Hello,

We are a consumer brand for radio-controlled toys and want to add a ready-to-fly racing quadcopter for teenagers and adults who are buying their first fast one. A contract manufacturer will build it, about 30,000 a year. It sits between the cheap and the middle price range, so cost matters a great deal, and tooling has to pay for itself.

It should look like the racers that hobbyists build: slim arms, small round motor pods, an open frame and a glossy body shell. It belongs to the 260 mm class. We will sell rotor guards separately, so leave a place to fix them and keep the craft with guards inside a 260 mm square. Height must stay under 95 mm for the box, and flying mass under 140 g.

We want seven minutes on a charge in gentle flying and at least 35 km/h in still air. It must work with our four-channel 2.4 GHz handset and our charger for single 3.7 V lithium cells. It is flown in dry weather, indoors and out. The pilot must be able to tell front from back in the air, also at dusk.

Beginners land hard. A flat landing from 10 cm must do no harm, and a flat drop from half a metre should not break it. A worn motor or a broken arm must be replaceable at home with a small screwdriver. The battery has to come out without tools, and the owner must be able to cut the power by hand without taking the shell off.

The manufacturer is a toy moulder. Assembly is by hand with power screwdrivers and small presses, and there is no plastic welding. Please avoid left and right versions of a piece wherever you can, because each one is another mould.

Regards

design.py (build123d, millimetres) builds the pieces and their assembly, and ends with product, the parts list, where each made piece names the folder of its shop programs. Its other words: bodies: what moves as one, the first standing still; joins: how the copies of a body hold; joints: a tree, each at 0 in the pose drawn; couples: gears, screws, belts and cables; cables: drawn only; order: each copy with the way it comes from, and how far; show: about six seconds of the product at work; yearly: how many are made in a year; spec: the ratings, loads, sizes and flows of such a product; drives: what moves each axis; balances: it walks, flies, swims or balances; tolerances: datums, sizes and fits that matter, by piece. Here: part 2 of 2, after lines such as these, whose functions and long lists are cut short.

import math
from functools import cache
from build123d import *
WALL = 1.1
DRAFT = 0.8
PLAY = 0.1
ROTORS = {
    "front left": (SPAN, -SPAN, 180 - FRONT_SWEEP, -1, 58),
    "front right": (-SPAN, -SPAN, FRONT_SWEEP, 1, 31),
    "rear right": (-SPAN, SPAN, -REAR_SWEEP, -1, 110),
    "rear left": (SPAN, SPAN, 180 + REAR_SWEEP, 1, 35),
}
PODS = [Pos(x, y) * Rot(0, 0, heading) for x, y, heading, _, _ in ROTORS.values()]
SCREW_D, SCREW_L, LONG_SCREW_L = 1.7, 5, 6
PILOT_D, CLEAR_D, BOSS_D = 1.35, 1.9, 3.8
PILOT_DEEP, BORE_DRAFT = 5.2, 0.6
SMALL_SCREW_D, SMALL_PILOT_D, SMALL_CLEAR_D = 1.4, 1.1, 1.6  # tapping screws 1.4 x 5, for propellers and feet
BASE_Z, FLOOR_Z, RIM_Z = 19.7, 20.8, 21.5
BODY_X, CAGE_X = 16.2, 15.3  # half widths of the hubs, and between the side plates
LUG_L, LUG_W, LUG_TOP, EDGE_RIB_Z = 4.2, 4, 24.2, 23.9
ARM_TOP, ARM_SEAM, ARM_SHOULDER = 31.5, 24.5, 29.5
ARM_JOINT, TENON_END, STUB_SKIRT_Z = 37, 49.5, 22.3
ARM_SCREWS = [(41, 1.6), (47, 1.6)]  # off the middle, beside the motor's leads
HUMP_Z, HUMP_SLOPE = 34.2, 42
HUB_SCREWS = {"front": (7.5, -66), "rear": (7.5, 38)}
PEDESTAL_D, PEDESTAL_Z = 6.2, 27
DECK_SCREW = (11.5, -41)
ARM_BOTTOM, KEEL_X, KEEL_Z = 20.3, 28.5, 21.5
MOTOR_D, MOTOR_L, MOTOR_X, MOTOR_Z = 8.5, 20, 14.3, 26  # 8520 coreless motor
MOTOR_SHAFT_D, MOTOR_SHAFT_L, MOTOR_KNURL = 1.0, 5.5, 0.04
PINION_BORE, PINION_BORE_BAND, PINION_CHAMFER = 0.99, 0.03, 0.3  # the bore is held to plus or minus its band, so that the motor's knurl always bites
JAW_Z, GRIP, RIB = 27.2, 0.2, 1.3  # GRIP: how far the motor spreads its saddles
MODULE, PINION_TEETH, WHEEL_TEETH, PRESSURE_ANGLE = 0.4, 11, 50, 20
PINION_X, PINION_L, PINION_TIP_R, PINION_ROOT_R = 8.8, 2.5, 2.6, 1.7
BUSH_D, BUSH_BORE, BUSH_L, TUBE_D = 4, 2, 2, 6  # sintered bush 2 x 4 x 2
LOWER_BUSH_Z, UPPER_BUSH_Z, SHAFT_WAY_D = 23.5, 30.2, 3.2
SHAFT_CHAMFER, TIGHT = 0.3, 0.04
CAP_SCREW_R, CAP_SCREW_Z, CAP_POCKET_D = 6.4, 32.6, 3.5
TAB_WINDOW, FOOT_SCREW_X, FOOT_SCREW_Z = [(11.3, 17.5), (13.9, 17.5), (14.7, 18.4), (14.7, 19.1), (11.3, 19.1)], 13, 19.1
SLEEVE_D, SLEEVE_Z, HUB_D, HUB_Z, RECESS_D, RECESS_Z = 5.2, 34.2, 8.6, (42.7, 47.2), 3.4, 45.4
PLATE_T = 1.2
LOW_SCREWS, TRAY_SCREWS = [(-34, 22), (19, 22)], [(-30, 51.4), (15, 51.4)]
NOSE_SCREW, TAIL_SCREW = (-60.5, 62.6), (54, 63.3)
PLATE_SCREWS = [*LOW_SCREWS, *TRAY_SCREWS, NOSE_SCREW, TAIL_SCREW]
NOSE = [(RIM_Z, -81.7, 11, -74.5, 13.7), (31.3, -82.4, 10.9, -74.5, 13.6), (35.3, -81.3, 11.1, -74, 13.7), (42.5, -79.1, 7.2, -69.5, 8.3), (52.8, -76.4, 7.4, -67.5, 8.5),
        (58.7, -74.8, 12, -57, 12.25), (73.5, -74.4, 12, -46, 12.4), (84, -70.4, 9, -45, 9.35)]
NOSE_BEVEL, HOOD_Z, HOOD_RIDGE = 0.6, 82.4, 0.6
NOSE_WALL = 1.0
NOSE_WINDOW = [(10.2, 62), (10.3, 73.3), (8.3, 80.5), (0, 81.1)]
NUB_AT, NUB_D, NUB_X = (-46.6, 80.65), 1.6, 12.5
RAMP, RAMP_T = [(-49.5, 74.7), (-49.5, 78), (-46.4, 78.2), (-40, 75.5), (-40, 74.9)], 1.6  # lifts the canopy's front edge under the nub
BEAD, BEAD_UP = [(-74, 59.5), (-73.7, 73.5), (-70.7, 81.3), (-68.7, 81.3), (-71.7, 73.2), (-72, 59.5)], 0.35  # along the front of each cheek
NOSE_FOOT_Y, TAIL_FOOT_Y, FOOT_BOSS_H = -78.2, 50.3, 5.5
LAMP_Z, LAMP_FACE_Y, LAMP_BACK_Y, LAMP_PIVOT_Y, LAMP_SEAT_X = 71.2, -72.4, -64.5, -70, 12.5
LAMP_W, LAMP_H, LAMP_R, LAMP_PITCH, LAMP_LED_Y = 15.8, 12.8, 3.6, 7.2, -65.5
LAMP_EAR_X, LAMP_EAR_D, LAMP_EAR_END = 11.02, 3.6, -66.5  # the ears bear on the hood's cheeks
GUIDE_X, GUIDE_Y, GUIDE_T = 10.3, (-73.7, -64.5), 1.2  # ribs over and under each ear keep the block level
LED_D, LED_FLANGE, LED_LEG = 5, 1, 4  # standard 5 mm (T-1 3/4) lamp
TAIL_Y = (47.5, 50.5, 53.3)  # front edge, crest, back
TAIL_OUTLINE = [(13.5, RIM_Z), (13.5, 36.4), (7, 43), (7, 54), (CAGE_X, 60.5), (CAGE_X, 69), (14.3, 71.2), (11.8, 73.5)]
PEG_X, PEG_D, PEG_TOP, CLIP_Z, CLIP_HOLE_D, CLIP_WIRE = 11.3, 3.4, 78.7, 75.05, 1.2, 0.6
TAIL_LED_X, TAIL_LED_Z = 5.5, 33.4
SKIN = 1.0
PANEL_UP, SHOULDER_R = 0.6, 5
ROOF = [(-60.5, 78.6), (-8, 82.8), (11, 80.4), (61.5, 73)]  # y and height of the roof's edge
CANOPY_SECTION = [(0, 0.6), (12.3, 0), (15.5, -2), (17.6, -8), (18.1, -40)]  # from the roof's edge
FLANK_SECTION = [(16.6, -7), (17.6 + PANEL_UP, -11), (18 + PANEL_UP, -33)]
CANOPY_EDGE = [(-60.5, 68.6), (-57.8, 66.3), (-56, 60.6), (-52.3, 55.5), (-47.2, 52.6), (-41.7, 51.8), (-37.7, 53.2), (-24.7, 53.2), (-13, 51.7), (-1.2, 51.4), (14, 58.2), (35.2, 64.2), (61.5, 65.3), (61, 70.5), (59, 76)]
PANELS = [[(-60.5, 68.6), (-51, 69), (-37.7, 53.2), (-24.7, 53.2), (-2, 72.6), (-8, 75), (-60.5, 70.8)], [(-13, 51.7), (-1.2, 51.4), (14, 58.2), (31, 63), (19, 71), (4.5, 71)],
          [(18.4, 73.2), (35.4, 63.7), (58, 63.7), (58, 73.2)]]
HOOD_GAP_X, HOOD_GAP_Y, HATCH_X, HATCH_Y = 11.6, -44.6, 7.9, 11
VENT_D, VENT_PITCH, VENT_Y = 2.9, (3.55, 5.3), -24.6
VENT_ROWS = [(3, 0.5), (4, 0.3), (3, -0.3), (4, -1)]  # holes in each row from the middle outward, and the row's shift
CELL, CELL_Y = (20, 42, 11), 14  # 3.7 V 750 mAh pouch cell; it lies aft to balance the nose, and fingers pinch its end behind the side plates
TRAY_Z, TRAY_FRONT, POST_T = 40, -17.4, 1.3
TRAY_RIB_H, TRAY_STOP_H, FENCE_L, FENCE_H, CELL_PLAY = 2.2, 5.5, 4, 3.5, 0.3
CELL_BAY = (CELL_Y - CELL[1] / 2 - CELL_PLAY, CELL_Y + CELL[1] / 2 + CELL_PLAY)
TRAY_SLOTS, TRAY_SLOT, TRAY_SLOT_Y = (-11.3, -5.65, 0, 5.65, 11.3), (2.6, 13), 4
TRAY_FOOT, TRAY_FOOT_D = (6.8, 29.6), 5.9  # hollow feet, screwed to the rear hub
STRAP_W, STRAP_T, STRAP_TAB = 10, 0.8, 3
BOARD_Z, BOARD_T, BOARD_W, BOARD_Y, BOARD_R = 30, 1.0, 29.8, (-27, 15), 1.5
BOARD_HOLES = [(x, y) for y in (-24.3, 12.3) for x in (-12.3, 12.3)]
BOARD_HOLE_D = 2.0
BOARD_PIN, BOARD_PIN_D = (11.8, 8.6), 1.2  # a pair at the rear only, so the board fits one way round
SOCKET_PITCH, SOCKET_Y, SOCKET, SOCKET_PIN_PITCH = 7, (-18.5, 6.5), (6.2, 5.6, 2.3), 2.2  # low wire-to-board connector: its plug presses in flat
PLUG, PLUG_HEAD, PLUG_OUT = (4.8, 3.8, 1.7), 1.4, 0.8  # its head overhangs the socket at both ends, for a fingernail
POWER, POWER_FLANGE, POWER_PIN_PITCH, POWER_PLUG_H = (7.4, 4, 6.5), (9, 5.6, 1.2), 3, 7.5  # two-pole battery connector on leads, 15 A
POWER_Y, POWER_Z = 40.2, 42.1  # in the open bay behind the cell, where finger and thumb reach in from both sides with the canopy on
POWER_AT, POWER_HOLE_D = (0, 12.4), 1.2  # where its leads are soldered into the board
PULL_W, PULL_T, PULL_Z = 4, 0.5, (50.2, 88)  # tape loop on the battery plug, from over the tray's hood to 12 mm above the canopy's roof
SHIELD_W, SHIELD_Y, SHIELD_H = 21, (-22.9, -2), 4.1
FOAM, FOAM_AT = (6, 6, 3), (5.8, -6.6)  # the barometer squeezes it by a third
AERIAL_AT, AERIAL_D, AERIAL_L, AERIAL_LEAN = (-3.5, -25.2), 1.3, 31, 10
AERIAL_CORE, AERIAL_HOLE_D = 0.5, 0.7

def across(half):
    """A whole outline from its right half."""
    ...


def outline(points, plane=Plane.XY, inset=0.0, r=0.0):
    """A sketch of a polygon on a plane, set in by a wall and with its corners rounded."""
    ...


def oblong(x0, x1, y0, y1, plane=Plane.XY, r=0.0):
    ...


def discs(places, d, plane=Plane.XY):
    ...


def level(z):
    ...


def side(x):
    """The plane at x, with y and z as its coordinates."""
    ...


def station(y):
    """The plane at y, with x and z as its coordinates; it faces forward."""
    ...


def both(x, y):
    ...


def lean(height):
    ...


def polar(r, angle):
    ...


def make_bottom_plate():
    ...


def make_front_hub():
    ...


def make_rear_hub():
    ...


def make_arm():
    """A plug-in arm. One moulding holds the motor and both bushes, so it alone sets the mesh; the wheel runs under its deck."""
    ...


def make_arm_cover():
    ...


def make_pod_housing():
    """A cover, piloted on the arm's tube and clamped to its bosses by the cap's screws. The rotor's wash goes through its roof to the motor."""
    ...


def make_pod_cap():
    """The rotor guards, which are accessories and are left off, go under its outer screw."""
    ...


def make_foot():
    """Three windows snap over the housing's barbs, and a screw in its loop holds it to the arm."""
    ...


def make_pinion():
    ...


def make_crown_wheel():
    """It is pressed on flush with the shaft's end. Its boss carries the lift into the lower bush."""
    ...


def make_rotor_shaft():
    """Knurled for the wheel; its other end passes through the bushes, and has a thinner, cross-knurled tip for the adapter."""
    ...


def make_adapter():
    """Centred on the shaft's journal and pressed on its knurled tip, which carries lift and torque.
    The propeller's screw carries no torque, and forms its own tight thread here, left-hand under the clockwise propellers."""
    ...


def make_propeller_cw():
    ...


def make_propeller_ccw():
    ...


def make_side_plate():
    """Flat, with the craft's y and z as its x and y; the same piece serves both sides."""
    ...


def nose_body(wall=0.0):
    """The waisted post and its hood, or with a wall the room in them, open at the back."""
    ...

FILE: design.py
def make_nose():
    with BuildPart() as nose:
        add(nose_body())
        for way in (1, -1):  # beads, bosses for the side plates and the lamp block, and the nub and ramp between which the canopy slides
            with BuildPart(mode=Mode.PRIVATE) as bead:
                extrude(outline(BEAD, side(way * NOSE[-1][2])), way * CAGE_X)
                add(Pos(way * BEAD_UP, 0) * nose_body(), mode=Mode.INTERSECT)
            add(bead.part)
            extrude(discs([NOSE_SCREW], BOSS_D + 0.2, side(way * CAGE_X)), -way * 4, taper=-DRAFT)
            extrude(discs([(LAMP_PIVOT_Y, LAMP_Z)], BOSS_D + 0.4, side(way * LAMP_SEAT_X)), -way * 1.5)
            extrude(discs([NUB_AT], NUB_D, side(way * NUB_X)), -way * 3)
            with BuildPart(mode=Mode.PRIVATE) as ramp:
                extrude(outline(RAMP, side(way * NUB_X)), -way * RAMP_T)
                extrude(oblong(way * NUB_X, way * (NUB_X - RAMP_T), RAMP[0][1] - 1, HOOD_Z, station(RAMP[0][0])), RAMP[0][0] - RAMP[-1][0], taper=DRAFT, mode=Mode.INTERSECT)
            add(ramp.part)
        add(nose_body(NOSE_WALL), mode=Mode.SUBTRACT)
        for way, up in ((1, 1), (1, -1), (-1, 1), (-1, -1)):  # guides for the lamp block's ears
            z = LAMP_Z + up * LAMP_EAR_D / 2
            extrude(oblong(way * GUIDE_X, way * (GUIDE_X + GUIDE_T), z, z + up * GUIDE_T, station(GUIDE_Y[0])), GUIDE_Y[0] - GUIDE_Y[1], taper=DRAFT)
        extrude(outline(across(NOSE_WINDOW), station(-69.2)), 10, mode=Mode.SUBTRACT)
        extrude(oblong(-BOSS_D / 2, BOSS_D / 2, RIM_Z - 1, RIM_Z + FOOT_BOSS_H, station(NOSE_FOOT_Y + BOSS_D / 2)), 4.9, taper=-DRAFT)
        split(bisect_by=level(RIM_Z))
        extrude(discs([(0, NOSE_FOOT_Y)], PILOT_D, level(RIM_Z)), FOOT_BOSS_H, mode=Mode.SUBTRACT)
        extrude(discs([NOSE_SCREW], PILOT_D, Plane.YZ), CAGE_X, both=True, mode=Mode.SUBTRACT)
        extrude(discs([(LAMP_PIVOT_Y, LAMP_Z)], CLEAR_D, Plane.YZ), CAGE_X, both=True, mode=Mode.SUBTRACT)
    return nose.part


def make_lamp_block():
    lamps = both(LAMP_PITCH / 2, LAMP_Z)
    with BuildPart() as block:
        middle = oblong(-LAMP_W / 2, LAMP_W / 2, LAMP_Z - LAMP_H / 2, LAMP_Z + LAMP_H / 2, station(LAMP_PIVOT_Y), r=LAMP_R)
        extrude(middle, LAMP_PIVOT_Y - LAMP_FACE_Y)
        fillet(block.faces().sort_by(Axis.Y)[0].edges(), 0.5)
        extrude(middle, LAMP_PIVOT_Y - LAMP_BACK_Y, taper=DRAFT)
        room = oblong(WALL - LAMP_W / 2, LAMP_W / 2 - WALL, LAMP_Z - LAMP_H / 2 + WALL, LAMP_Z + LAMP_H / 2 - WALL, station(LAMP_BACK_Y), r=LAMP_R - WALL)
        extrude(room, LAMP_BACK_Y - LAMP_FACE_Y - 1.3, taper=DRAFT, mode=Mode.SUBTRACT)
        with BuildSketch(station(LAMP_LED_Y - LED_FLANGE)):  # web that holds the lamps
            with Locations((0, LAMP_Z)):
                Rectangle(LAMP_W - WALL, LED_D + 1.9)
        extrude(amount=LAMP_LED_Y - LED_FLANGE - LAMP_FACE_Y - WALL, taper=-DRAFT)
        extrude(discs(lamps, LED_D + 2 * PLAY, station(LAMP_LED_Y - LED_FLANGE)), LAMP_LED_Y - LED_FLANGE - LAMP_FACE_Y, taper=BORE_DRAFT, mode=Mode.SUBTRACT)
        extrude(discs(lamps, LED_D + 0.9, station(LAMP_FACE_Y)), -0.5, taper=40, mode=Mode.SUBTRACT)
        for way in (1, -1):  # ears for the clamping screws
            with BuildSketch(side(way * LAMP_EAR_X)):
                with Locations((LAMP_PIVOT_Y, LAMP_Z)):
                    Circle(LAMP_EAR_D / 2)
                    Rectangle(LAMP_EAR_END - LAMP_PIVOT_Y, LAMP_EAR_D, align=(Align.MIN, Align.CENTER))
            extrude(amount=-way * (LAMP_EAR_X - LAMP_W / 2 + 0.5))
            extrude(discs([(LAMP_PIVOT_Y, LAMP_Z)], PILOT_D, side(way * LAMP_EAR_X)), -way * 3.9, mode=Mode.SUBTRACT)
    return block.part


def tail_room(wall):
    front, _, back = TAIL_Y
    with BuildPart() as room:
        extrude(outline(across([(TAIL_OUTLINE[0][0], RIM_Z - 2), *TAIL_OUTLINE[1:]]), station(front), inset=wall), front - back + wall, taper=DRAFT)
    return room.part


def roof_at(y):
    (y0, z0), (y1, z1) = next(pair for pair in zip(ROOF, ROOF[1:]) if y <= pair[1][0] or pair[1] == ROOF[-1])
    return z0 + (z1 - z0) * (y - y0) / (y1 - y0)


def make_tail():
    front, crest, back = TAIL_Y
    top, (screw_y, screw_z) = TAIL_OUTLINE[-1][1], TAIL_SCREW
    with BuildPart() as tail:
        extrude(outline(across(TAIL_OUTLINE), station(front)), front - back)
        extrude(outline([(crest, top), (back, top + roof_at(back) - roof_at(crest) - 2 * PLAY), (back, top)], Plane.YZ), CAGE_X, both=True, mode=Mode.SUBTRACT)  # falls with the canopy
        add(tail_room(WALL + 0.15), mode=Mode.SUBTRACT)
        extrude(oblong(-BOSS_D / 2, BOSS_D / 2, RIM_Z - 1, RIM_Z + FOOT_BOSS_H, station(TAIL_FOOT_Y - BOSS_D / 2)), -4.2, taper=-DRAFT)
        split(bisect_by=level(RIM_Z))
        extrude(discs([(0, TAIL_FOOT_Y)], PILOT_D, level(RIM_Z)), FOOT_BOSS_H, mode=Mode.SUBTRACT)
        extrude(discs(both(TAIL_LED_X, TAIL_LED_Z), LED_D + 2 * WALL, station(crest)), crest - back)  # seats of the tail lamps
        extrude(discs(both(TAIL_LED_X, TAIL_LED_Z), LED_D + PLAY, station(crest)), crest - back, mode=Mode.SUBTRACT)
        for way in (1, -1):
            with BuildSketch(side(way * CAGE_X)):  # boss for the side plate
                with Locations((screw_y, screw_z)):
                    Circle(BOSS_D / 2)
                    Rectangle(BOSS_D / 2, BOSS_D, align=(Align.MAX, Align.CENTER))
            extrude(amount=-way * LUG_L)
            extrude(discs([TAIL_SCREW], PILOT_D, side(way * CAGE_X)), -way * LUG_L, mode=Mode.SUBTRACT)
            with Locations((way * PEG_X, crest, top - 0.9)):  # peg for a body clip
                Cylinder(PEG_D / 2, PEG_TOP - top + 0.9, align=(Align.CENTER, Align.CENTER, Align.MIN))
        fillet(tail.edges().group_by(Axis.Z)[-1], 1.4)
        extrude(discs(both(PEG_X, CLIP_Z), CLIP_HOLE_D, station(crest)), PEG_D, both=True, mode=Mode.SUBTRACT)
    return tail.part


def canopy_body(wall=0.0):
    """The canopy's section along its roof line, or with a wall the room in it."""
    ys = [ROOF[0][0] - 2, *(y for y, _ in ROOF[1:-1]), ROOF[-1][0] + 2]
    with BuildPart() as body:
        for y, next_y in zip(ys, ys[1:]):
            run = Vector(0, next_y - y, roof_at(next_y) - roof_at(y))
            extrude(outline([(x, z + roof_at(y)) for x, z in across(CANOPY_SECTION)], station(y), inset=wall, r=SHOULDER_R - wall), run.length, dir=run.normalized())
    return body.part


def make_canopy():
    wide, top = CANOPY_SECTION[-1][0] + 2, 90
    with BuildPart() as canopy:
        add(canopy_body())
        for panel in PANELS:  # raised flanks, with a slanting groove between them
            with BuildPart(mode=Mode.PRIVATE) as flank:
                extrude(outline(panel, Plane.YZ), wide, both=True)
                loft([outline([(x, z + roof_at(y)) for x, z in across(FLANK_SECTION)], station(y)) for y, _ in ROOF], ruled=True, mode=Mode.INTERSECT)
            add(flank.part)
        extrude(outline([*CANOPY_EDGE, (CANOPY_EDGE[-1][0], top), (CANOPY_EDGE[0][0], top)], Plane.YZ), wide, both=True, mode=Mode.INTERSECT)
        add(canopy_body(SKIN), mode=Mode.SUBTRACT)
        with BuildSketch(level(top)):
            with Locations((0, HOOD_GAP_Y)):
                Rectangle(2 * HOOD_GAP_X, 40, align=(Align.CENTER, Align.MAX))
            with Locations((0, HATCH_Y)):
                RectangleRounded(2 * HATCH_X, 60, 1, align=(Align.CENTER, Align.MIN))
            with Locations(*both(PEG_X, TAIL_Y[1])):
                Circle(PEG_D / 2 + 0.25)
            for k, (count, shift) in enumerate(VENT_ROWS):
                with Locations(*{(way * k * VENT_PITCH[0], VENT_Y + shift) for way in (1, -1)}):
                    with GridLocations(0, VENT_PITCH[1], 1, count):
                        Circle(VENT_D / 2)
        extrude(amount=-20, mode=Mode.SUBTRACT)
    return canopy.part


def socket_room():
    """Inside of the tray's hood, which goes over the battery socket's flange and its plinth."""
    x, top = POWER_FLANGE[0] / 2 + PLAY, POWER_Z + POWER_FLANGE[2]
    with BuildPart() as room:
        extrude(oblong(-x, x, CELL_BAY[1] + WALL, POWER_Y + POWER_FLANGE[1] / 2 + PLAY, level(top)), HUMP_Z - top, taper=-BORE_DRAFT)
    return room.part


def make_battery_tray():
    """It stands on two legs in front, and on two feet that are screwed to the rear hub. A strap through its outer slots holds the cell."""
    floor, inner, (front, back) = TRAY_Z - WALL, CELL[0] / 2 + CELL_PLAY, CELL_BAY
    (first, _), (last, _) = TRAY_SCREWS
    post_x, half, tail_x = CAGE_X - POST_T, BOSS_D / 2, inner + WALL
    plan = [(inner - 3, TRAY_FRONT), (CAGE_X - LUG_L, first + half), (post_x, first + half), (post_x, first - half), (CAGE_X, first - half), (CAGE_X, last + half), (post_x, last + half), (post_x, last - half), (CAGE_X - LUG_L, last - half),
            (CAGE_X - LUG_L, last + half), (tail_x, last + half), (tail_x, back + WALL)]
    hood_x, hood_y, hood_z = POWER_FLANGE[0] / 2 + PLAY + WALL, POWER_Y + POWER_FLANGE[1] / 2 + PLAY + WALL, POWER_Z + POWER_FLANGE[2] + WALL
    with BuildPart() as tray:
        extrude(outline(across(plan), level(floor)), WALL)
        with BuildSketch(level(floor)):
            with Locations(*((x, TRAY_SLOT_Y) for x in TRAY_SLOTS)):
                SlotOverall(TRAY_SLOT[1], TRAY_SLOT[0], rotation=90)
        extrude(amount=WALL, mode=Mode.SUBTRACT)
        for y, out in ((front, -1), (back, 1)):  # end stops of the cell, braced by fences at their corners
            extrude(oblong(-tail_x, tail_x, y, y + out * WALL, level(TRAY_Z)), TRAY_STOP_H, taper=BORE_DRAFT)
            for way in (1, -1):
                extrude(oblong(way * inner, way * tail_x, y + out * WALL, y - out * FENCE_L, level(TRAY_Z)), FENCE_H, taper=BORE_DRAFT)
        extrude(oblong(-hood_x, hood_x, back + WALL / 2, hood_y, level(hood_z)), floor - hood_z, taper=-BORE_DRAFT)  # the hood takes the pull on the battery socket
        for way in (1, -1):  # webs from the hood to the feet
            extrude(oblong(way * (hood_x - WALL + 0.1), way * hood_x, TRAY_FOOT[1], hood_y, level(floor)), HUMP_Z + 1 - floor, taper=BORE_DRAFT)
        add(socket_room(), mode=Mode.SUBTRACT)
        extrude(oblong(-POWER[0] / 2 - PLAY, POWER[0] / 2 + PLAY, POWER_Y - POWER[1] / 2 - PLAY, POWER_Y + POWER[1] / 2 + PLAY, level(hood_z)), -WALL, taper=-5, mode=Mode.SUBTRACT)
        extrude(oblong(-CAGE_X, CAGE_X, last - half - RIB, last - half, level(floor)), -TRAY_RIB_H)  # ribs under the cell, from the rear posts to the feet
        for x, y in both(*TRAY_FOOT):
            extrude(oblong(x - WALL / 2, x + WALL / 2, last - half, y, level(floor)), -TRAY_RIB_H)
        extrude(discs(both(*TRAY_FOOT), TRAY_FOOT_D, level(floor)), HUMP_Z - floor, taper=DRAFT)
        extrude(discs(both(*TRAY_FOOT), BOSS_D, level(TRAY_Z)), HUMP_Z + WALL - TRAY_Z, taper=DRAFT, mode=Mode.SUBTRACT)
        extrude(discs(both(*TRAY_FOOT), CLEAR_D, level(HUMP_Z)), WALL, mode=Mode.SUBTRACT)
        for way in (1, -1):
            extrude(oblong(way * (CAGE_X - WALL), way * CAGE_X, first - half, last + half, level(floor)), -TRAY_RIB_H)  # edge rib
            extrude(oblong(way * post_x, way * CAGE_X, first - half, first + half, level(floor)), EDGE_RIB_Z - floor, taper=BORE_DRAFT)  # leg
            for y, z in TRAY_SCREWS:  # posts and bosses for the side plates' screws
                post = [(post_x, TRAY_Z), (CAGE_X, TRAY_Z), (CAGE_X, z), (post_x - lean(z - TRAY_Z), z)]
                extrude(outline([(way * x, height) for x, height in post], station(y)), half, both=True)
                extrude(discs([(y, z)], BOSS_D, side(way * CAGE_X)), -way * LUG_L)
                extrude(discs([(y, z)], PILOT_D, side(way * CAGE_X)), -way * LUG_L, mode=Mode.SUBTRACT)
    return tray.part


def socket_places():
    """Under the board, over the plate's windows, with their leads leaving outward: a motor, the lamps and a motor at each end."""
    return [Pos(k * SOCKET_PITCH, y, BOARD_Z) * Rot(0, 0, turn) for y, turn in zip(SOCKET_Y, (0, 180)) for k in (-1, 0, 1)]


def make_control_board():
    """The bare board, with its underside on z = 0."""
    with BuildPart() as board:
        extrude(oblong(-BOARD_W / 2, BOARD_W / 2, *BOARD_Y, r=BOARD_R), BOARD_T)
        extrude(discs(BOARD_HOLES, BOARD_HOLE_D), BOARD_T, mode=Mode.SUBTRACT)
        extrude(discs(both(*BOARD_PIN), BOARD_PIN_D + PLAY), BOARD_T, mode=Mode.SUBTRACT)
        extrude(discs([AERIAL_AT], AERIAL_HOLE_D), BOARD_T, mode=Mode.SUBTRACT)
        extrude(discs([(POWER_AT[0] + way * POWER_PIN_PITCH / 2, POWER_AT[1]) for way in (1, -1)], POWER_HOLE_D), BOARD_T, mode=Mode.SUBTRACT)
    return board.part


def make_sensor_cover():
    """Keeps rotor wash off the barometer; it stands on z = 0."""
    (x, y), half = BOARD_HOLES[1], SHIELD_W / 2
    with BuildPart() as cover:
        for way in (1, -1):
            extrude(oblong(way * (half - 2), way * (x + 2.2), y - 2.2, y + 4.4, r=1.2), WALL)
        extrude(oblong(-half, half, *SHIELD_Y, r=1.4), SHIELD_H, taper=DRAFT)
        extrude(oblong(WALL - half, half - WALL, SHIELD_Y[0] + WALL, SHIELD_Y[1] - WALL, r=0.5), SHIELD_H - WALL, taper=DRAFT, mode=Mode.SUBTRACT)
        extrude(discs([*both(x, y)], CLEAR_D), WALL, mode=Mode.SUBTRACT)
        extrude(discs([FOAM_AT], 1.2, level(SHIELD_H)), -WALL, mode=Mode.SUBTRACT)  # the barometer breathes here
    return cover.part


def make_barometer_foam():
    with BuildPart() as foam:
        extrude(oblong(-FOAM[0] / 2, FOAM[0] / 2, -FOAM[1] / 2, FOAM[1] / 2, r=1), FOAM[2])
    return foam.part


# ---- Bought parts
def tapping_screw(d, length):
    head, tip = 0.95 * d, 0.8 * d
    with BuildPart() as screw:
        revolve(outline([(0, -length), (0.1 * d, -length), (d / 2, tip - length), (d / 2, 0), (head, 0), (head, 0.48 * d), (0.65 * d, 0.83 * d), (0, 0.83 * d)], Plane.XZ))
        with BuildSketch(level(0.83 * d)):
            Rectangle(d, 0.24 * d)
            Rectangle(0.24 * d, d)
        extrude(amount=-0.45 * d, mode=Mode.SUBTRACT)
    return screw.part


def make_screw():
    return tapping_screw(SCREW_D, SCREW_L)


def make_long_screw():
    return tapping_screw(SCREW_D, LONG_SCREW_L)


def make_small_screw():
    return tapping_screw(SMALL_SCREW_D, SCREW_L)


def make_bush():
    with BuildPart() as bush:
        extrude(discs([(0, 0)], BUSH_D), BUSH_L)
        extrude(discs([(0, 0)], BUSH_BORE), BUSH_L, mode=Mode.SUBTRACT)
    return bush.part


def make_motor():
    """The can, with a bore for the shaft along z from its front face."""
    with BuildPart() as motor:
        extrude(discs([(0, 0)], MOTOR_D), -MOTOR_L)
        chamfer(motor.edges().filter_by(GeomType.CIRCLE), 0.3)
        extrude(discs([(0, 0)], MOTOR_SHAFT_D + 0.05), 2 - MOTOR_L, mode=Mode.SUBTRACT)
    return motor.part

def make_motor_rotor():
    """The shaft, knurled under the pinion."""
    with BuildPart() as rotor:
        extrude(discs([(0, 0)], MOTOR_SHAFT_D, level(MOTOR_SHAFT_L)), 2.1 - MOTOR_L - MOTOR_SHAFT_L)
        with BuildSketch(level(MOTOR_X - PINION_X - PINION_L + 0.3)):
            with PolarLocations(MOTOR_SHAFT_D / 2 - MOTOR_KNURL, 8):
                RegularPolygon(2 * MOTOR_KNURL, 4)
        extrude(amount=PINION_L - 0.6)
    return rotor.part


def make_lamp():
    with BuildPart() as lamp:
        extrude(discs([(0, 0)], LED_D), 8.6)
        fillet(lamp.edges().group_by(Axis.Z)[-1], LED_D / 2 - 0.1)
        extrude(discs([(0, 0)], LED_D + 0.8), LED_FLANGE)
        for way in (1, -1):
            extrude(oblong(way, way * 1.5, -0.25, 0.25), -LED_LEG)
    return lamp.part


def plug_outline(over=0.0):
    """The plug's nose in plan; a rib on one side keys it."""
    x, start = (PLUG[0] + over) / 2, (SOCKET[0] - PLUG[0] - over) / 2
    y = start + PLUG[1] + over
    return [(-x, start), (x, start), (x, y), (1.6, y), (1.6, y + 0.4), (0.6, y + 0.4), (0.6, y), (-x, y)]


def make_socket():
    """Hangs under z = 0, open downward; its plug's leads leave toward -y."""
    wide, deep, high = SOCKET
    with BuildPart() as socket:
        extrude(oblong(-wide / 2, wide / 2, 0, deep), -high)
        extrude(outline(plug_outline(), level(-high)), PLUG[2], mode=Mode.SUBTRACT)
    return socket.part


def make_plug():
    with BuildPart() as plug:
        extrude(outline(plug_outline(TIGHT), level(-SOCKET[2])), PLUG[2])
        extrude(oblong(-PLUG[0] / 2 - 0.2, PLUG[0] / 2 + 0.2, -PLUG_OUT, SOCKET[1] + PLUG_OUT, level(-SOCKET[2]), r=0.4), -PLUG_HEAD)
    return plug.part


def power_key(over=0.0):
    x, y = POWER[0] / 2 - 0.6 + over / 2, POWER[1] / 2 - 0.6
    return [(-x, -y), (x - 0.8, -y), (x, 0.8 - y), (x, y - 0.8), (x - 0.8, y), (-x, y)]


def make_power_socket():
    with BuildPart() as socket:
        extrude(oblong(-POWER[0] / 2, POWER[0] / 2, -POWER[1] / 2, POWER[1] / 2, r=0.4), POWER[2])
        extrude(oblong(-POWER_FLANGE[0] / 2, POWER_FLANGE[0] / 2, -POWER_FLANGE[1] / 2, POWER_FLANGE[1] / 2, r=0.4), POWER_FLANGE[2])
        extrude(outline(power_key(), level(POWER[2])), -4, mode=Mode.SUBTRACT)
    return socket.part


def make_power_plug():
    with BuildPart() as plug:
        extrude(oblong(-POWER[0] / 2, POWER[0] / 2, -POWER[1] / 2, POWER[1] / 2, r=0.4), POWER_PLUG_H)
        extrude(outline(power_key(TIGHT)), -4)
    return plug.part


def make_battery():
    with BuildPart() as cell:
        Box(*CELL, align=(Align.CENTER, Align.CENTER, Align.MIN))
        fillet(cell.edges().filter_by(Axis.X), 1.5)
    return cell.part


def make_strap():
    """Hook-and-loop strap round the cell and the tray's floor. Its ends overlap on top, and the outer one stands up as a tab."""
    x, low, high = CELL[0] / 2, -WALL, CELL[2]
    with BuildPart() as strap:
        extrude(oblong(-x - STRAP_T, x + STRAP_T, low - STRAP_T, high + STRAP_T, Plane.XZ, r=STRAP_T + 0.3), STRAP_W / 2, both=True)
        top, tip = high + 2 * STRAP_T, x - 2
        lap = [(1 - x, high), (tip - STRAP_TAB, high), (tip - STRAP_TAB, top - STRAP_T), (tip, top), (tip - 0.2, top + STRAP_T), (tip - STRAP_TAB - 0.1, top), (3 - x, top), (1 - x, top - STRAP_T)]
        extrude(outline(lap, Plane.XZ), STRAP_W / 2, both=True)
        extrude(oblong(-x, x, low, high, Plane.XZ), STRAP_W / 2, both=True, mode=Mode.SUBTRACT)
    return strap.part


def make_pull_loop():
    """Tape glued to the battery plug's narrow sides. It leaves by the slot in the canopy's roof, so the power is cut from above, clear of the blades."""
    x, (low, high) = POWER[0] / 2, PULL_Z
    with BuildPart() as loop:
        extrude(oblong(-x - PULL_T, x + PULL_T, low - 3, high, Plane.XZ, r=2 + PULL_T), PULL_W / 2, both=True)
        extrude(oblong(-x, x, low - 3 + PULL_T, high - PULL_T, Plane.XZ, r=2), PULL_W / 2, both=True, mode=Mode.SUBTRACT)
        split(bisect_by=level(low))
    return loop.part


def make_aerial():
    with BuildPart() as aerial:
        with BuildLine(Plane.YZ) as path:
            FilletPolyline((0, 0), (0, 2), (polar(AERIAL_L - 2, 90 + AERIAL_LEAN)[0], 2 + polar(AERIAL_L - 2, 90 + AERIAL_LEAN)[1]), radius=5)
        sweep(discs([(0, 0)], AERIAL_D), path.line)
        extrude(discs([(0, 0)], AERIAL_CORE), -BOARD_T - 0.5)
    return aerial.part


def make_body_clip():
    """R-clip with its ring bent up; the straight leg lies along y through the origin."""
    hug = PEG_D / 2 + CLIP_WIRE / 2
    ring = [(0, -3.4, 0.05), (-0.9, -5, 0.5), (-1.7, -6.7, 1.4), (-1.1, -8.5, 2.5), (0.6, -9.2, 2.9), (2.3, -8.5, 2.5), (2.9, -6.7, 1.4), (2.1, -5, 0.5), (1.1, -3.4, 0.1)]
    wave = [(1.3, -1.9, 0), (hug, 0, 0), (1.3, 1.9, 0), (0.8, 3.2, 0), (1.4, 5, 0), (0.9, 7, 0), (1.5, 8.5, 0)]
    with BuildPart() as clip:
        with BuildLine():
            Spline(*((0, y, 0) for y in (11.5, 9, 6, 3, 0, -2)), *ring, *wave, tangents=((0, -1, 0), (0.4, 1, 0)))
        sweep(discs([(0, 0)], CLIP_WIRE, station(11.5)))
    return clip.part


# ---- Places
DOWN = Rot(180, 0, 0)
MOTOR_PLACE = Pos(MOTOR_X, 0, MOTOR_Z) * Rot(0, -90, 0)
PINION_PLACE = Pos(PINION_X, 0, MOTOR_Z) * Rot(0, 90, 0)
SPINS = [Pos(x, y) * Rot(0, 0, blade) for x, y, _, _, blade in ROTORS.values()]
BOARD_TOP = BOARD_Z + BOARD_T
TAIL_SLOPE = math.degrees(math.atan2(ROOF[-1][1] - ROOF[-2][1], ROOF[-1][0] - ROOF[-2][0]))
SCREWS = {
    "hub": [Pos(x, y, PEDESTAL_Z - WALL) * DOWN for at in HUB_SCREWS.values() for x, y in both(*at)],
    "deck": [Pos(x, y, ARM_TOP) for x, y in both(*DECK_SCREW)],
    "board": [Pos(x, y, BOARD_TOP) for x, y in BOARD_HOLES[2:]],
    "tray": [Pos(x, y, HUMP_Z + WALL) for x, y in both(*TRAY_FOOT)],
    "lamp": [Pos(way * LAMP_SEAT_X, LAMP_PIVOT_Y, LAMP_Z) * Rot(0, way * 90, 0) for way in (1, -1)],
    "left": [Pos(CAGE_X + PLATE_T, y, z) * Rot(0, 90, 0) for y, z in PLATE_SCREWS],
    "right": [Pos(-CAGE_X - PLATE_T, y, z) * Rot(0, -90, 0) for y, z in PLATE_SCREWS],
}
LONG_SCREWS = {
    "cap": [pod * Pos(x, y, CAP_SCREW_Z) for pod in PODS for x, y in both(CAP_SCREW_R, 0)],
    "arm": [pod * Pos(x, y, KEEL_Z) * DOWN for pod in PODS for x, y in ARM_SCREWS],
    "cover": [Pos(x, y, BOARD_TOP + WALL) for x, y in BOARD_HOLES[:2]],
    "foot": [Pos(0, y, BASE_Z) * DOWN for y in (NOSE_FOOT_Y, TAIL_FOOT_Y)],
}
HEAD_LAMPS = [Pos(x, LAMP_LED_Y, z) * Rot(90, 0, 90) for x, z in both(LAMP_PITCH / 2, LAMP_Z)]
TAIL_LAMPS = [Pos(x, TAIL_Y[1] - LED_FLANGE, z) * Rot(-90, 0, 90) for x, z in both(TAIL_LED_X, TAIL_LED_Z)]

if __name__ == "__main__":
    arm, cover, housing, cap, foot = make_arm(), make_arm_cover(), make_pod_housing(), make_pod_cap(), make_foot()
    shaft, wheel, pinion, bush, motor, rotor = make_rotor_shaft(), make_crown_wheel(), make_pinion(), make_bush(), make_motor(), make_motor_rotor()
    adapter, plate, screw, long_screw, small_screw = make_adapter(), make_side_plate(), make_screw(), make_long_screw(), make_small_screw()
    lamp, socket, plug, clip = make_lamp(), make_socket(), make_plug(), make_body_clip()
    assembly = Compound(children=[
        Location() * make_bottom_plate(),  # Bottom plate-1
        Location() * make_front_hub(),  # Front hub-1
        Location() * make_rear_hub(),  # Rear hub-1
        *[pod * arm for pod in PODS],  # Arm
        *[pod * cover for pod in PODS],  # Arm cover
        *[pod * housing for pod in PODS[:2]],  # Red pod housing
        *[pod * housing for pod in PODS[2:]],  # Black pod housing
        *[pod * cap for pod in PODS],  # Pod cap
        *[pod * foot for pod in PODS],  # Foot
        *[pod * Pos(0, 0, z) * bush for pod in PODS for z in (LOWER_BUSH_Z, UPPER_BUSH_Z)],  # Bush
        *[pod * MOTOR_PLACE * motor for pod in PODS],  # Motor
        *[pod * MOTOR_PLACE * rotor for pod in PODS],  # Motor rotor
        *[pod * PINION_PLACE * pinion for pod in PODS],  # Pinion
        *[pod * wheel for pod in PODS],  # Crown wheel
        *[place * shaft for place in SPINS],  # Rotor shaft
        *[place * adapter for place in SPINS],  # Propeller adapter
        SPINS[0] * make_propeller_cw(),  # Red clockwise propeller-1
        SPINS[1] * make_propeller_ccw(),  # Red anticlockwise propeller-1
        SPINS[2] * make_propeller_cw(),  # Black clockwise propeller-1
        SPINS[3] * make_propeller_ccw(),  # Black anticlockwise propeller-1
        *[place * Pos(0, 0, RECESS_Z) * small_screw for place in SPINS[::2]],  # Left thread propeller screw
        *[place * Pos(0, 0, RECESS_Z) * small_screw for place in SPINS[1::2]],  # Propeller screw
        *[pod * Pos(FOOT_SCREW_X, 0, FOOT_SCREW_Z) * DOWN * small_screw for pod in PODS],  # Foot screw
        *[side(x).location * plate for x in (CAGE_X, -CAGE_X - PLATE_T)],  # Side plate
        Location() * make_nose(),  # Nose-1
        Location() * make_lamp_block(),  # Lamp block-1
        Location() * make_tail(),  # Tail-1
        Location() * make_canopy(),  # Canopy-1
        *[Pos(x, y, CLIP_Z) * Rot(TAIL_SLOPE, 0, 0) * clip for x, y in both(PEG_X, TAIL_Y[1])],  # Body clip
        *[place * lamp for place in HEAD_LAMPS],  # Head lamp
        *[place * lamp for place in TAIL_LAMPS],  # Tail lamp
        Location() * make_battery_tray(),  # Battery tray-1
        Pos(0, CELL_Y, TRAY_Z) * make_battery(),  # Battery-1
        Pos(0, TRAY_SLOT_Y, TRAY_Z) * make_strap(),  # Battery strap-1
        Pos(0, 0, BOARD_Z) * make_control_board(),  # Control board-1
        Pos(0, 0, BOARD_TOP) * make_sensor_cover(),  # Sensor cover-1
        Pos(*FOAM_AT, BOARD_TOP + SHIELD_H - WALL - FOAM[2]) * make_barometer_foam(),  # Barometer foam-1
        Pos(*AERIAL_AT, BOARD_TOP) * make_aerial(),  # Aerial-1
        *[place * socket for place in socket_places()],  # Socket
        *[place * plug for place in socket_places()],  # Plug
        Pos(0, POWER_Y, POWER_Z) * make_power_socket(),  # Battery socket-1
        Pos(0, POWER_Y, POWER_Z + POWER[2]) * make_power_plug(),  # Battery plug-1
        Pos(0, POWER_Y) * make_pull_loop(),  # Pull loop-1
        *[place * screw for places in SCREWS.values() for place in places],  # Screw
        *[place * long_screw for places in LONG_SCREWS.values() for place in places],  # Long screw
    ])


def made(folder, material="ABS", colour="#151515"):
    return {"folder": folder, "material": material, "finish": f"{colour} plastic"}


RED = "#dc2a2c"
PIECES = {
    "Bottom plate": made("bottom_plate"), "Front hub": made("front_hub"), "Rear hub": made("rear_hub"),
    "Arm": made("arm"), "Arm cover": made("arm_cover"),
    "Red pod housing": made("pod_housing", colour=RED), "Black pod housing": made("pod_housing"), "Pod cap": made("pod_cap"),
    "Foot": {**made("foot", "PA6"), "flexible": True},  # a thin nylon spring, whose leg takes landings
    "Pinion": made("pinion", "PA6", "white"), "Crown wheel": made("crown_wheel", "acetal (POM)", "white"),
    "Rotor shaft": {"folder": "rotor_shaft", "material": "stainless steel 304", "finish": "stainless steel"}, "Propeller adapter": made("adapter", "acetal (POM)"),
    "Red clockwise propeller": made("propeller_cw", "PA6", RED), "Red anticlockwise propeller": made("propeller_ccw", "PA6", RED),
    "Black clockwise propeller": made("propeller_cw", "PA6"), "Black anticlockwise propeller": made("propeller_ccw", "PA6"),
    "Side plate": made("side_plate"), "Nose": made("nose"), "Lamp block": made("lamp_block"), "Tail": made("tail"), "Canopy": made("canopy", "PP"),
    "Battery tray": made("battery_tray"), "Sensor cover": made("sensor_cover"),
    "Barometer foam": {"folder": "barometer_foam", "material": "foam", "finish": "black foam"},
    "Control board": {"folder": "control_board", "material": "FR4", "finish": "black plastic"},  # black solder mask
    "Bush": {"bought": "oil-filled sintered bronze bush 2 x 4 x 2", "material": "sintered bronze", "finish": "bronze", "grams": 0.13},
    # The motors are sold for either direction, two of each, with lead and plug; one piece for both
    "Motor": {"bought": "coreless brushed motor 8520, 3.7 V, 1.5 A continuous, 3 A peak, 65000 rpm, knurled shaft", "finish": "steel", "grams": 4.85},
    "Motor rotor": {"bought": "coreless brushed motor 8520, 3.7 V, 1.5 A continuous, 3 A peak, 65000 rpm, knurled shaft", "finish": "steel", "grams": 0.15},
    "Head lamp": {"bought": "LED 5", "finish": "clear"}, "Tail lamp": {"bought": "LED 5", "finish": "red plastic"},
    "Body clip": {"bought": "body clip, R-pin of 0.6 spring wire", "material": "spring steel", "finish": "blackened steel", "grams": 0.1, "flexible": True},
    "Battery": {"bought": "lithium polymer battery 3.7 V 750 mAh 25C with protection circuit and thermistor", "finish": "black plastic", "grams": 19},
    "Aerial": {"bought": "insulated aerial wire 31 mm, 2.4 GHz", "material": "copper", "finish": "light grey plastic", "grams": 0.1},
    "Battery strap": {"bought": "hook-and-loop strap 10 x 90", "material": "fabric", "finish": "black fabric", "grams": 0.4, "flexible": True},
    "Socket": {"bought": "low wire-to-board socket, surface mount, 2 poles at 2.2 mm, 4 A", "material": "PA6", "finish": "white plastic", "grams": 0.07},
    "Plug": {"bought": "low wire-to-board plug, keyed, 2 poles at 2.2 mm, 4 A", "material": "PA6", "finish": "white plastic", "grams": 0.07},
    "Battery socket": {"bought": "polarised battery socket with flange, 2 poles, 15 A", "material": "PA6", "finish": "black plastic", "grams": 0.45},
    "Battery plug": {"bought": "polarised battery plug, 2 poles, 15 A", "material": "PA6", "finish": "black plastic", "grams": 0.5},
    "Pull loop": {"bought": "woven polyester tape 4 x 80", "material": "fabric", "finish": "red fabric", "grams": 0.1, "flexible": True},
    "Screw": {"bought": "TAPPING 1.7x5"}, "Long screw": {"bought": "TAPPING 1.7x6"}, "Propeller screw": {"bought": "TAPPING 1.4x5"}, "Foot screw": {"bought": "TAPPING 1.4x5"},
    "Left thread propeller screw": {"bought": "TAPPING 1.4x5", "finish": "blackened steel"},  # left-hand, for the clockwise propellers
}

HOUSINGS = ["Red pod housing-1", "Red pod housing-2", "Black pod housing-1", "Black pod housing-2"]
PROPS = ["Red clockwise propeller-1", "Red anticlockwise propeller-1", "Black clockwise propeller-1", "Black anticlockwise propeller-1"]
PROP_SCREWS = ["Left thread propeller screw-1", "Propeller screw-1", "Left thread propeller screw-2", "Propeller screw-2"]
ABOVE, BELOW, AHEAD, BEHIND, LEFT, RIGHT = [0, 0, 1], [0, 0, -1], [0, -1, 0], [0, 1, 0], [1, 0, 0], [-1, 0, 0]
RATIO = WHEEL_TEETH / PINION_TEETH


def point(place, x, y, z):
    return [round(v, 3) for v in (place * Pos(x, y, z)).position]


def heading(angle):
    return [*(round(v, 6) for v in polar(1, angle)), 0]


def screws(kind):
    """The names of the screws of one kind."""
    piece, table = ("Screw", SCREWS) if kind in SCREWS else ("Long screw", LONG_SCREWS)
    kinds = [k for k, places in table.items() for _ in places]
    return [f"{piece}-{n}" for n, k in enumerate(kinds, 1) if k == kind]


def put(copies, way, travel):
    return {"put": [copies] if isinstance(copies, str) else copies, "from": way, "travel": travel}


def lead(d, colour, corners, r):
    """A wire along straight runs, with bends of radius r."""
    corners = [Vector(*c) for c in corners]
    ways = [(b - a).normalized() for a, b in zip(corners, corners[1:])]
    through = [(corners[0], ways[0])]
    for corner, before, after in zip(corners[1:], ways, ways[1:]):
        back = r * math.tan(math.radians(before.get_angle(after)) / 2)
        through += [(corner - before * back, before), (corner + after * back, after)]
    through.append((corners[-1], ways[-1]))
    through = [step for step, following in zip(through, through[1:]) if (following[0] - step[0]).length > 0.3 or step is through[0]] + through[-1:]
    return {"d": d, "finish": colour, "through": [["frame", [round(v, 3) for v in at], [round(v, 4) for v in way]] for at, way in through]}


bodies, joints, couples, drives, joins, cables, arm_groups = {"frame": []}, [], [], [], [], [], []
LEAD_Z, SAG_Z, PLUG_Z = 27, 23, BOARD_Z - SOCKET[2] - PLUG_HEAD / 2


def to_plug(x, end):
    """The last corners of a lead: it hangs slack over the plate's window, and rises into its plug. end: 0 in front, 1 at the rear."""
    out = 1 if end else -1
    y = SOCKET_Y[end] + out * PLUG_OUT
    return [(x, y + out * 9, SAG_Z), (x, y + out * 2.5, PLUG_Z), (x, y, PLUG_Z)]


for k, ((name, (x, y, angle, hand, blade)), pod) in enumerate(zip(ROTORS.items(), PODS), 1):
    rotor_name, motor_name, adapter_name = f"{name} rotor", f"{name} motor", f"Propeller adapter-{k}"
    bodies[rotor_name] = [PROPS[k - 1], adapter_name, f"Rotor shaft-{k}", f"Crown wheel-{k}", PROP_SCREWS[k - 1]]
    bodies[motor_name] = [f"Motor rotor-{k}", f"Pinion-{k}"]
    joints += [{"name": rotor_name, "type": "hinge", "on": "frame", "moves": rotor_name, "at": [x, y, MOTOR_Z], "axis": [0, 0, hand]},
               {"name": motor_name, "type": "hinge", "on": "frame", "moves": motor_name, "at": point(pod, MOTOR_X, 0, MOTOR_Z), "axis": heading(angle)}]
    couples.append({"follows": motor_name, "drive": rotor_name, "ratio": hand * RATIO, "between": [f"Pinion-{k}", f"Crown wheel-{k}"]})
    # 0.55 mN m an amp through 50 : 11 at 92 % gives 2.3 mN m an amp, and the propeller takes 6 mN m for 0.62 N at 11,800 rpm.
    # Hover is 1.3 A at 8,400 rpm; 1.5 A for good; the controller's limit of 2.5 A would allow 11,500 rpm and 0.59 N, but at 3.7 V the voltage gives out first, at about 10,600 rpm and 0.50 N.
    drives.append({"joint": rotor_name, "by": [f"Motor-{k}", f"Motor rotor-{k}"], "rated": 0.0034, "peak": 0.0057, "speed": 69000})
    joins += [[f"Bush-{2 * k - 1}", f"Arm-{k}", "press"], [f"Bush-{2 * k}", f"Arm-{k}", "press"], [f"Crown wheel-{k}", f"Rotor shaft-{k}", "press"], [adapter_name, f"Rotor shaft-{k}", "press"],
              [f"Pinion-{k}", f"Motor rotor-{k}", "press"], [f"Motor-{k}", f"Arm-{k}", "press"], [f"Foot-{k}", HOUSINGS[k - 1], "snap"]]
    arm_groups += [
        {"group": f"spindle {k}", "steps": [{"put": [f"Rotor shaft-{k}"]}, put(f"Crown wheel-{k}", BELOW, 8)]},
        {"group": f"motor {k}", "steps": [{"put": [f"Motor-{k}", f"Motor rotor-{k}"]}, put(f"Pinion-{k}", heading(angle + 180), 6)]},
        {"group": f"arm {k}", "steps": [
            {"put": [f"Arm-{k}"]}, put(f"Bush-{2 * k - 1}", BELOW, 8), put(f"Bush-{2 * k}", ABOVE, 6), put(f"@spindle {k}", BELOW, 20), put(adapter_name, ABOVE, 8), put(f"@motor {k}", ABOVE, 10),
            put(f"Arm cover-{k}", ABOVE, 18), put(HOUSINGS[k - 1], ABOVE, 26), put(f"Pod cap-{k}", ABOVE, 16), put(screws("cap")[2 * k - 2:2 * k], ABOVE, 20),
            put(f"Foot-{k}", BELOW, 10), put(f"Foot screw-{k}", BELOW, 26)]}]
    # Seen on its shaft's end, a motor turns against its propeller's hand: red (+) and blue leads mark a clockwise motor, white (+) and black an anticlockwise one
    for way, colour in zip((1, -1), ("red", "blue") if hand > 0 else ("white", "black")):
        lane, plug_x = -2 + 0.65 * way, math.copysign(SOCKET_PITCH, x) + way * math.copysign(SOCKET_PIN_PITCH / 2, y)
        start, on = (Vector(*point(pod, reach, lane, LEAD_Z)) for reach in (MOTOR_X + MOTOR_L, TENON_END))
        turn = start + (on - start) * ((plug_x - start.X) / (on.X - start.X))
        cables.append(lead(1.0, f"{colour} plastic", [tuple(start), tuple(turn), *to_plug(plug_x, y > 0)], 3.2))

# Supply: one cell, 3.7 V, 5 A in hover and 10 A at most. It runs through the 15 A battery plug, which is the main switch, the socket's 20 AWG leads and a 15 A fuse to the board's VBAT plane.
# VBAT 3.7 V, 2.5 A each at most, on 26 AWG leads and 4 A plugs: front motors by sockets 1 and 3, rear motors by 4 and 6, each switched by its own transistor over its own shunt.
# VBAT 3.7 V, 30 mA a pair: head lamps by socket 2, tail lamps by socket 5, switched by a fifth transistor.
# 3.0 V, 30 mA from the board's regulator: controller, gyro, barometer and radio, all on the board; the aerial is soldered to it.
# There are no brakes or encoders. Pull-downs keep the transistors off until the controller drives them.
# The controller reads each shunt in every pulse and holds that motor to 2.5 A. A jammed rotor, which would take 9 A, shows as that current at a short pulse, and cuts all four within 0.2 s.
# Its program, which also cuts the motors at a closed throttle, a lost link or a low cell, and after plugging in holds them off until the throttle has been closed and opened again, is not written
for way, colour in ((1, "red"), (-1, "black")):
    pin, lane, leg = way * SOCKET_PIN_PITCH / 2, -way * 3.2, -way * 1.25
    x, tip = -way * LAMP_PITCH / 2, LAMP_LED_Y + LED_LEG
    cables.append(lead(0.6, f"{colour} plastic", [(x, tip, LAMP_Z + leg), (x, tip + 3, LAMP_Z + leg), (x, tip + 3, 62.5), (lane, -72.5, 60), (lane, -78, 36), (lane, -78, 25), (lane, -60, 25), (-pin, -45, 25), *to_plug(-pin, 0)], 2.4))
    cables.append(lead(0.4, "tin", [(0.25 - LAMP_PITCH / 2, tip - 1, LAMP_Z + leg), (LAMP_PITCH / 2 - 0.25, tip - 1, LAMP_Z + leg)], 0))
    x, y, z = TAIL_LED_X - 0.25, TAIL_Y[1] - 2, TAIL_LED_Z + leg
    cables.append(lead(0.6, f"{colour} plastic", [(way * x, y, z), (way * 2.9, y, z), (way * 2.9, y, 25), (way * 2.9, 36, 25), (pin, 26, 25), *to_plug(pin, 1)], 2.3))
    cables.append(lead(0.4, "tin", [(-x, y - 2, z), (x, y - 2, z)], 0))
    x, under, plug_top = way * POWER_PIN_PITCH / 2, (POWER_Z + BOARD_TOP) / 2, POWER_Z + POWER[2] + POWER_PLUG_H
    cables.append(lead(1.8, f"{colour} rubber", [(x, POWER_Y - 14, TRAY_Z + CELL[2]), (x, POWER_Y - 14, plug_top + 7), (x, POWER_Y, plug_top + 7), (x, POWER_Y, plug_top)], 6.3))
    cables.append(lead(1.8, f"{colour} rubber", [(x, POWER_Y, POWER_Z), (x, POWER_Y, under), (x, POWER_AT[1], under), (x, POWER_AT[1], BOARD_TOP)], 5.5))

SOCKETS, PLUGS = ([f"{piece}-{n}" for n in range(1, 7)] for piece in ("Socket", "Plug"))
joins += [*([name, "Control board-1", "solder"] for name in (*SOCKETS, "Aerial-1")), *([plug_name, name, "press"] for plug_name, name in zip(PLUGS, SOCKETS)),
          ["Battery plug-1", "Battery socket-1", "press"], ["Pull loop-1", "Battery plug-1", "glue"], ["Barometer foam-1", "Sensor cover-1", "glue"], ["Battery strap-1", "Battery tray-1", "tie"], ["Battery strap-1", "Battery-1", "tie"],
          *([f"Head lamp-{n}", "Lamp block-1", "glue"] for n in (1, 2)), *([f"Tail lamp-{n}", "Tail-1", "glue"] for n in (1, 2)), *([f"Body clip-{n}", "Tail-1", "snap"] for n in (1, 2))]
# No lead is threaded: the arms drop into the upturned hubs with theirs, and the lamps' lie on the open plate when the hubs come down over them.
order = [
    *arm_groups,
    *({"group": f"{end} arms", "steps": [{"put": [f"{end.title()} hub-1"]}, put(f"@arm {k}", BELOW, 26), put(f"@arm {k + 1}", BELOW, 26), put(screws("arm")[2 * k - 2:2 * k + 2], BELOW, 10)]} for end, k in (("front", 1), ("rear", 3))),
    {"group": "lamp block", "steps": [{"put": ["Lamp block-1"]}, put(["Head lamp-1", "Head lamp-2"], BEHIND, 12)]},
    {"group": "nose", "steps": [{"put": ["Nose-1"]}, put("@lamp block", BEHIND, 36), put(screws("lamp")[0], LEFT, 10), put(screws("lamp")[1], RIGHT, 10)]},
    {"group": "tail", "steps": [{"put": ["Tail-1"]}, put(["Tail lamp-1", "Tail lamp-2"], AHEAD, 14)]},
    {"put": ["Bottom plate-1"]},
    {"group": "board", "steps": [{"put": ["Control board-1"]}, put(SOCKETS, BELOW, 6), put("Aerial-1", ABOVE, 6)]},
    put("@board", ABOVE, 12),
    {"group": "sensor cover", "steps": [{"put": ["Sensor cover-1"]}, put("Barometer foam-1", BELOW, 6)]},
    put("@sensor cover", ABOVE, 35), put(screws("cover") + screws("board"), ABOVE, 35),
    put("@front arms", ABOVE, 35), put("@rear arms", ABOVE, 35), put(screws("hub"), BELOW, 14), put(screws("deck"), ABOVE, 10),
    put("@nose", AHEAD, 45), put("@tail", BEHIND, 20), put(screws("foot"), BELOW, 8),
    put(PLUGS, BELOW, 12),
    put("Battery socket-1", ABOVE, 40), put("Battery tray-1", ABOVE, 60), put(screws("tray"), ABOVE, 25),
    put("Side plate-2", RIGHT, 8), put(screws("right"), RIGHT, 8), put("Side plate-1", LEFT, 8), put(screws("left"), LEFT, 8),
    put("Battery-1", ABOVE, 45), {"put": ["Battery strap-1"], "in_place": "tied"},
    {"put": ["Canopy-1"], "turn": {"at": [0, NUB_AT[0], roof_at(NUB_AT[0])], "axis": [1, 0, 0], "angle": 4}, "path": [[0, 16, 2.4], [0, 0, 35]]},
    put(["Body clip-1", "Body clip-2"], [0, -math.cos(math.radians(TAIL_SLOPE)), -math.sin(math.radians(TAIL_SLOPE))], 15),
    put(PROPS, ABOVE, 15), put(PROP_SCREWS, ABOVE, 10),
    {"group": "battery plug", "steps": [{"put": ["Battery plug-1"]}, put("Pull loop-1", ABOVE, 10)]},
    put("@battery plug", ABOVE, 45),
]


def turns(*counts):
    """Where the four rotors stand, in whole turns."""
    return {f"{name} rotor": 360 * count for name, count in zip(ROTORS, counts)}


product = {
    "name": "RC racing quadcopter",
    "yearly": 30000,
    "pieces": PIECES,
    "bodies": bodies,
    "joins": joins,
    "joints": joints,
    "couples": couples,
    "drives": drives,
    "balances": True,  # it flies
    "cables": cables,
    "order": order,
    "tolerances": {"Pinion": {"features": [{"at": [0, 0, PINION_L / 2], "size": [-PINION_BORE_BAND, PINION_BORE_BAND]}]}},
    "show": [{"light": True, "seconds": 0.5}, {"move": turns(1, 1, 1, 1), "seconds": 1, "steady": True}, {"move": turns(5, 5, 5, 5), "seconds": 1.5, "steady": True},
             {"move": turns(7, 7, 9, 9), "seconds": 1.2, "steady": True}, {"move": turns(11, 9, 13, 11), "seconds": 1.2, "steady": True}, {"move": turns(12, 10, 14, 12), "seconds": 1, "steady": True}],
    "spec": {"grams": 110, "size": [None, None, 88], "volts": 3.7, "watts": 18, "run_hours": 0.117,
             "loads": [{"on": f"Arm-{k}", "newtons": 0.6, "way": ABOVE, "at": point(pod, 0, 0, LOWER_BUSH_Z)} for k, pod in enumerate(PODS, 1)]  # each rotor's lift at full throttle
             + [{"on": "Battery-1", "newtons": 12, "way": BELOW, "at": [0, CELL_Y, TRAY_Z + CELL[2]]},  # for a moment: the cell's share of a flat landing from 10 cm
                {"on": "Battery socket-1", "newtons": 20, "way": BELOW, "at": [0, POWER_Y, POWER_Z + POWER[2]]},  # for a moment: plugging in, and pulling out
                {"on": "Battery socket-1", "newtons": 15, "way": ABOVE, "at": [0, POWER_Y, POWER_Z + POWER[2]]}]},
}
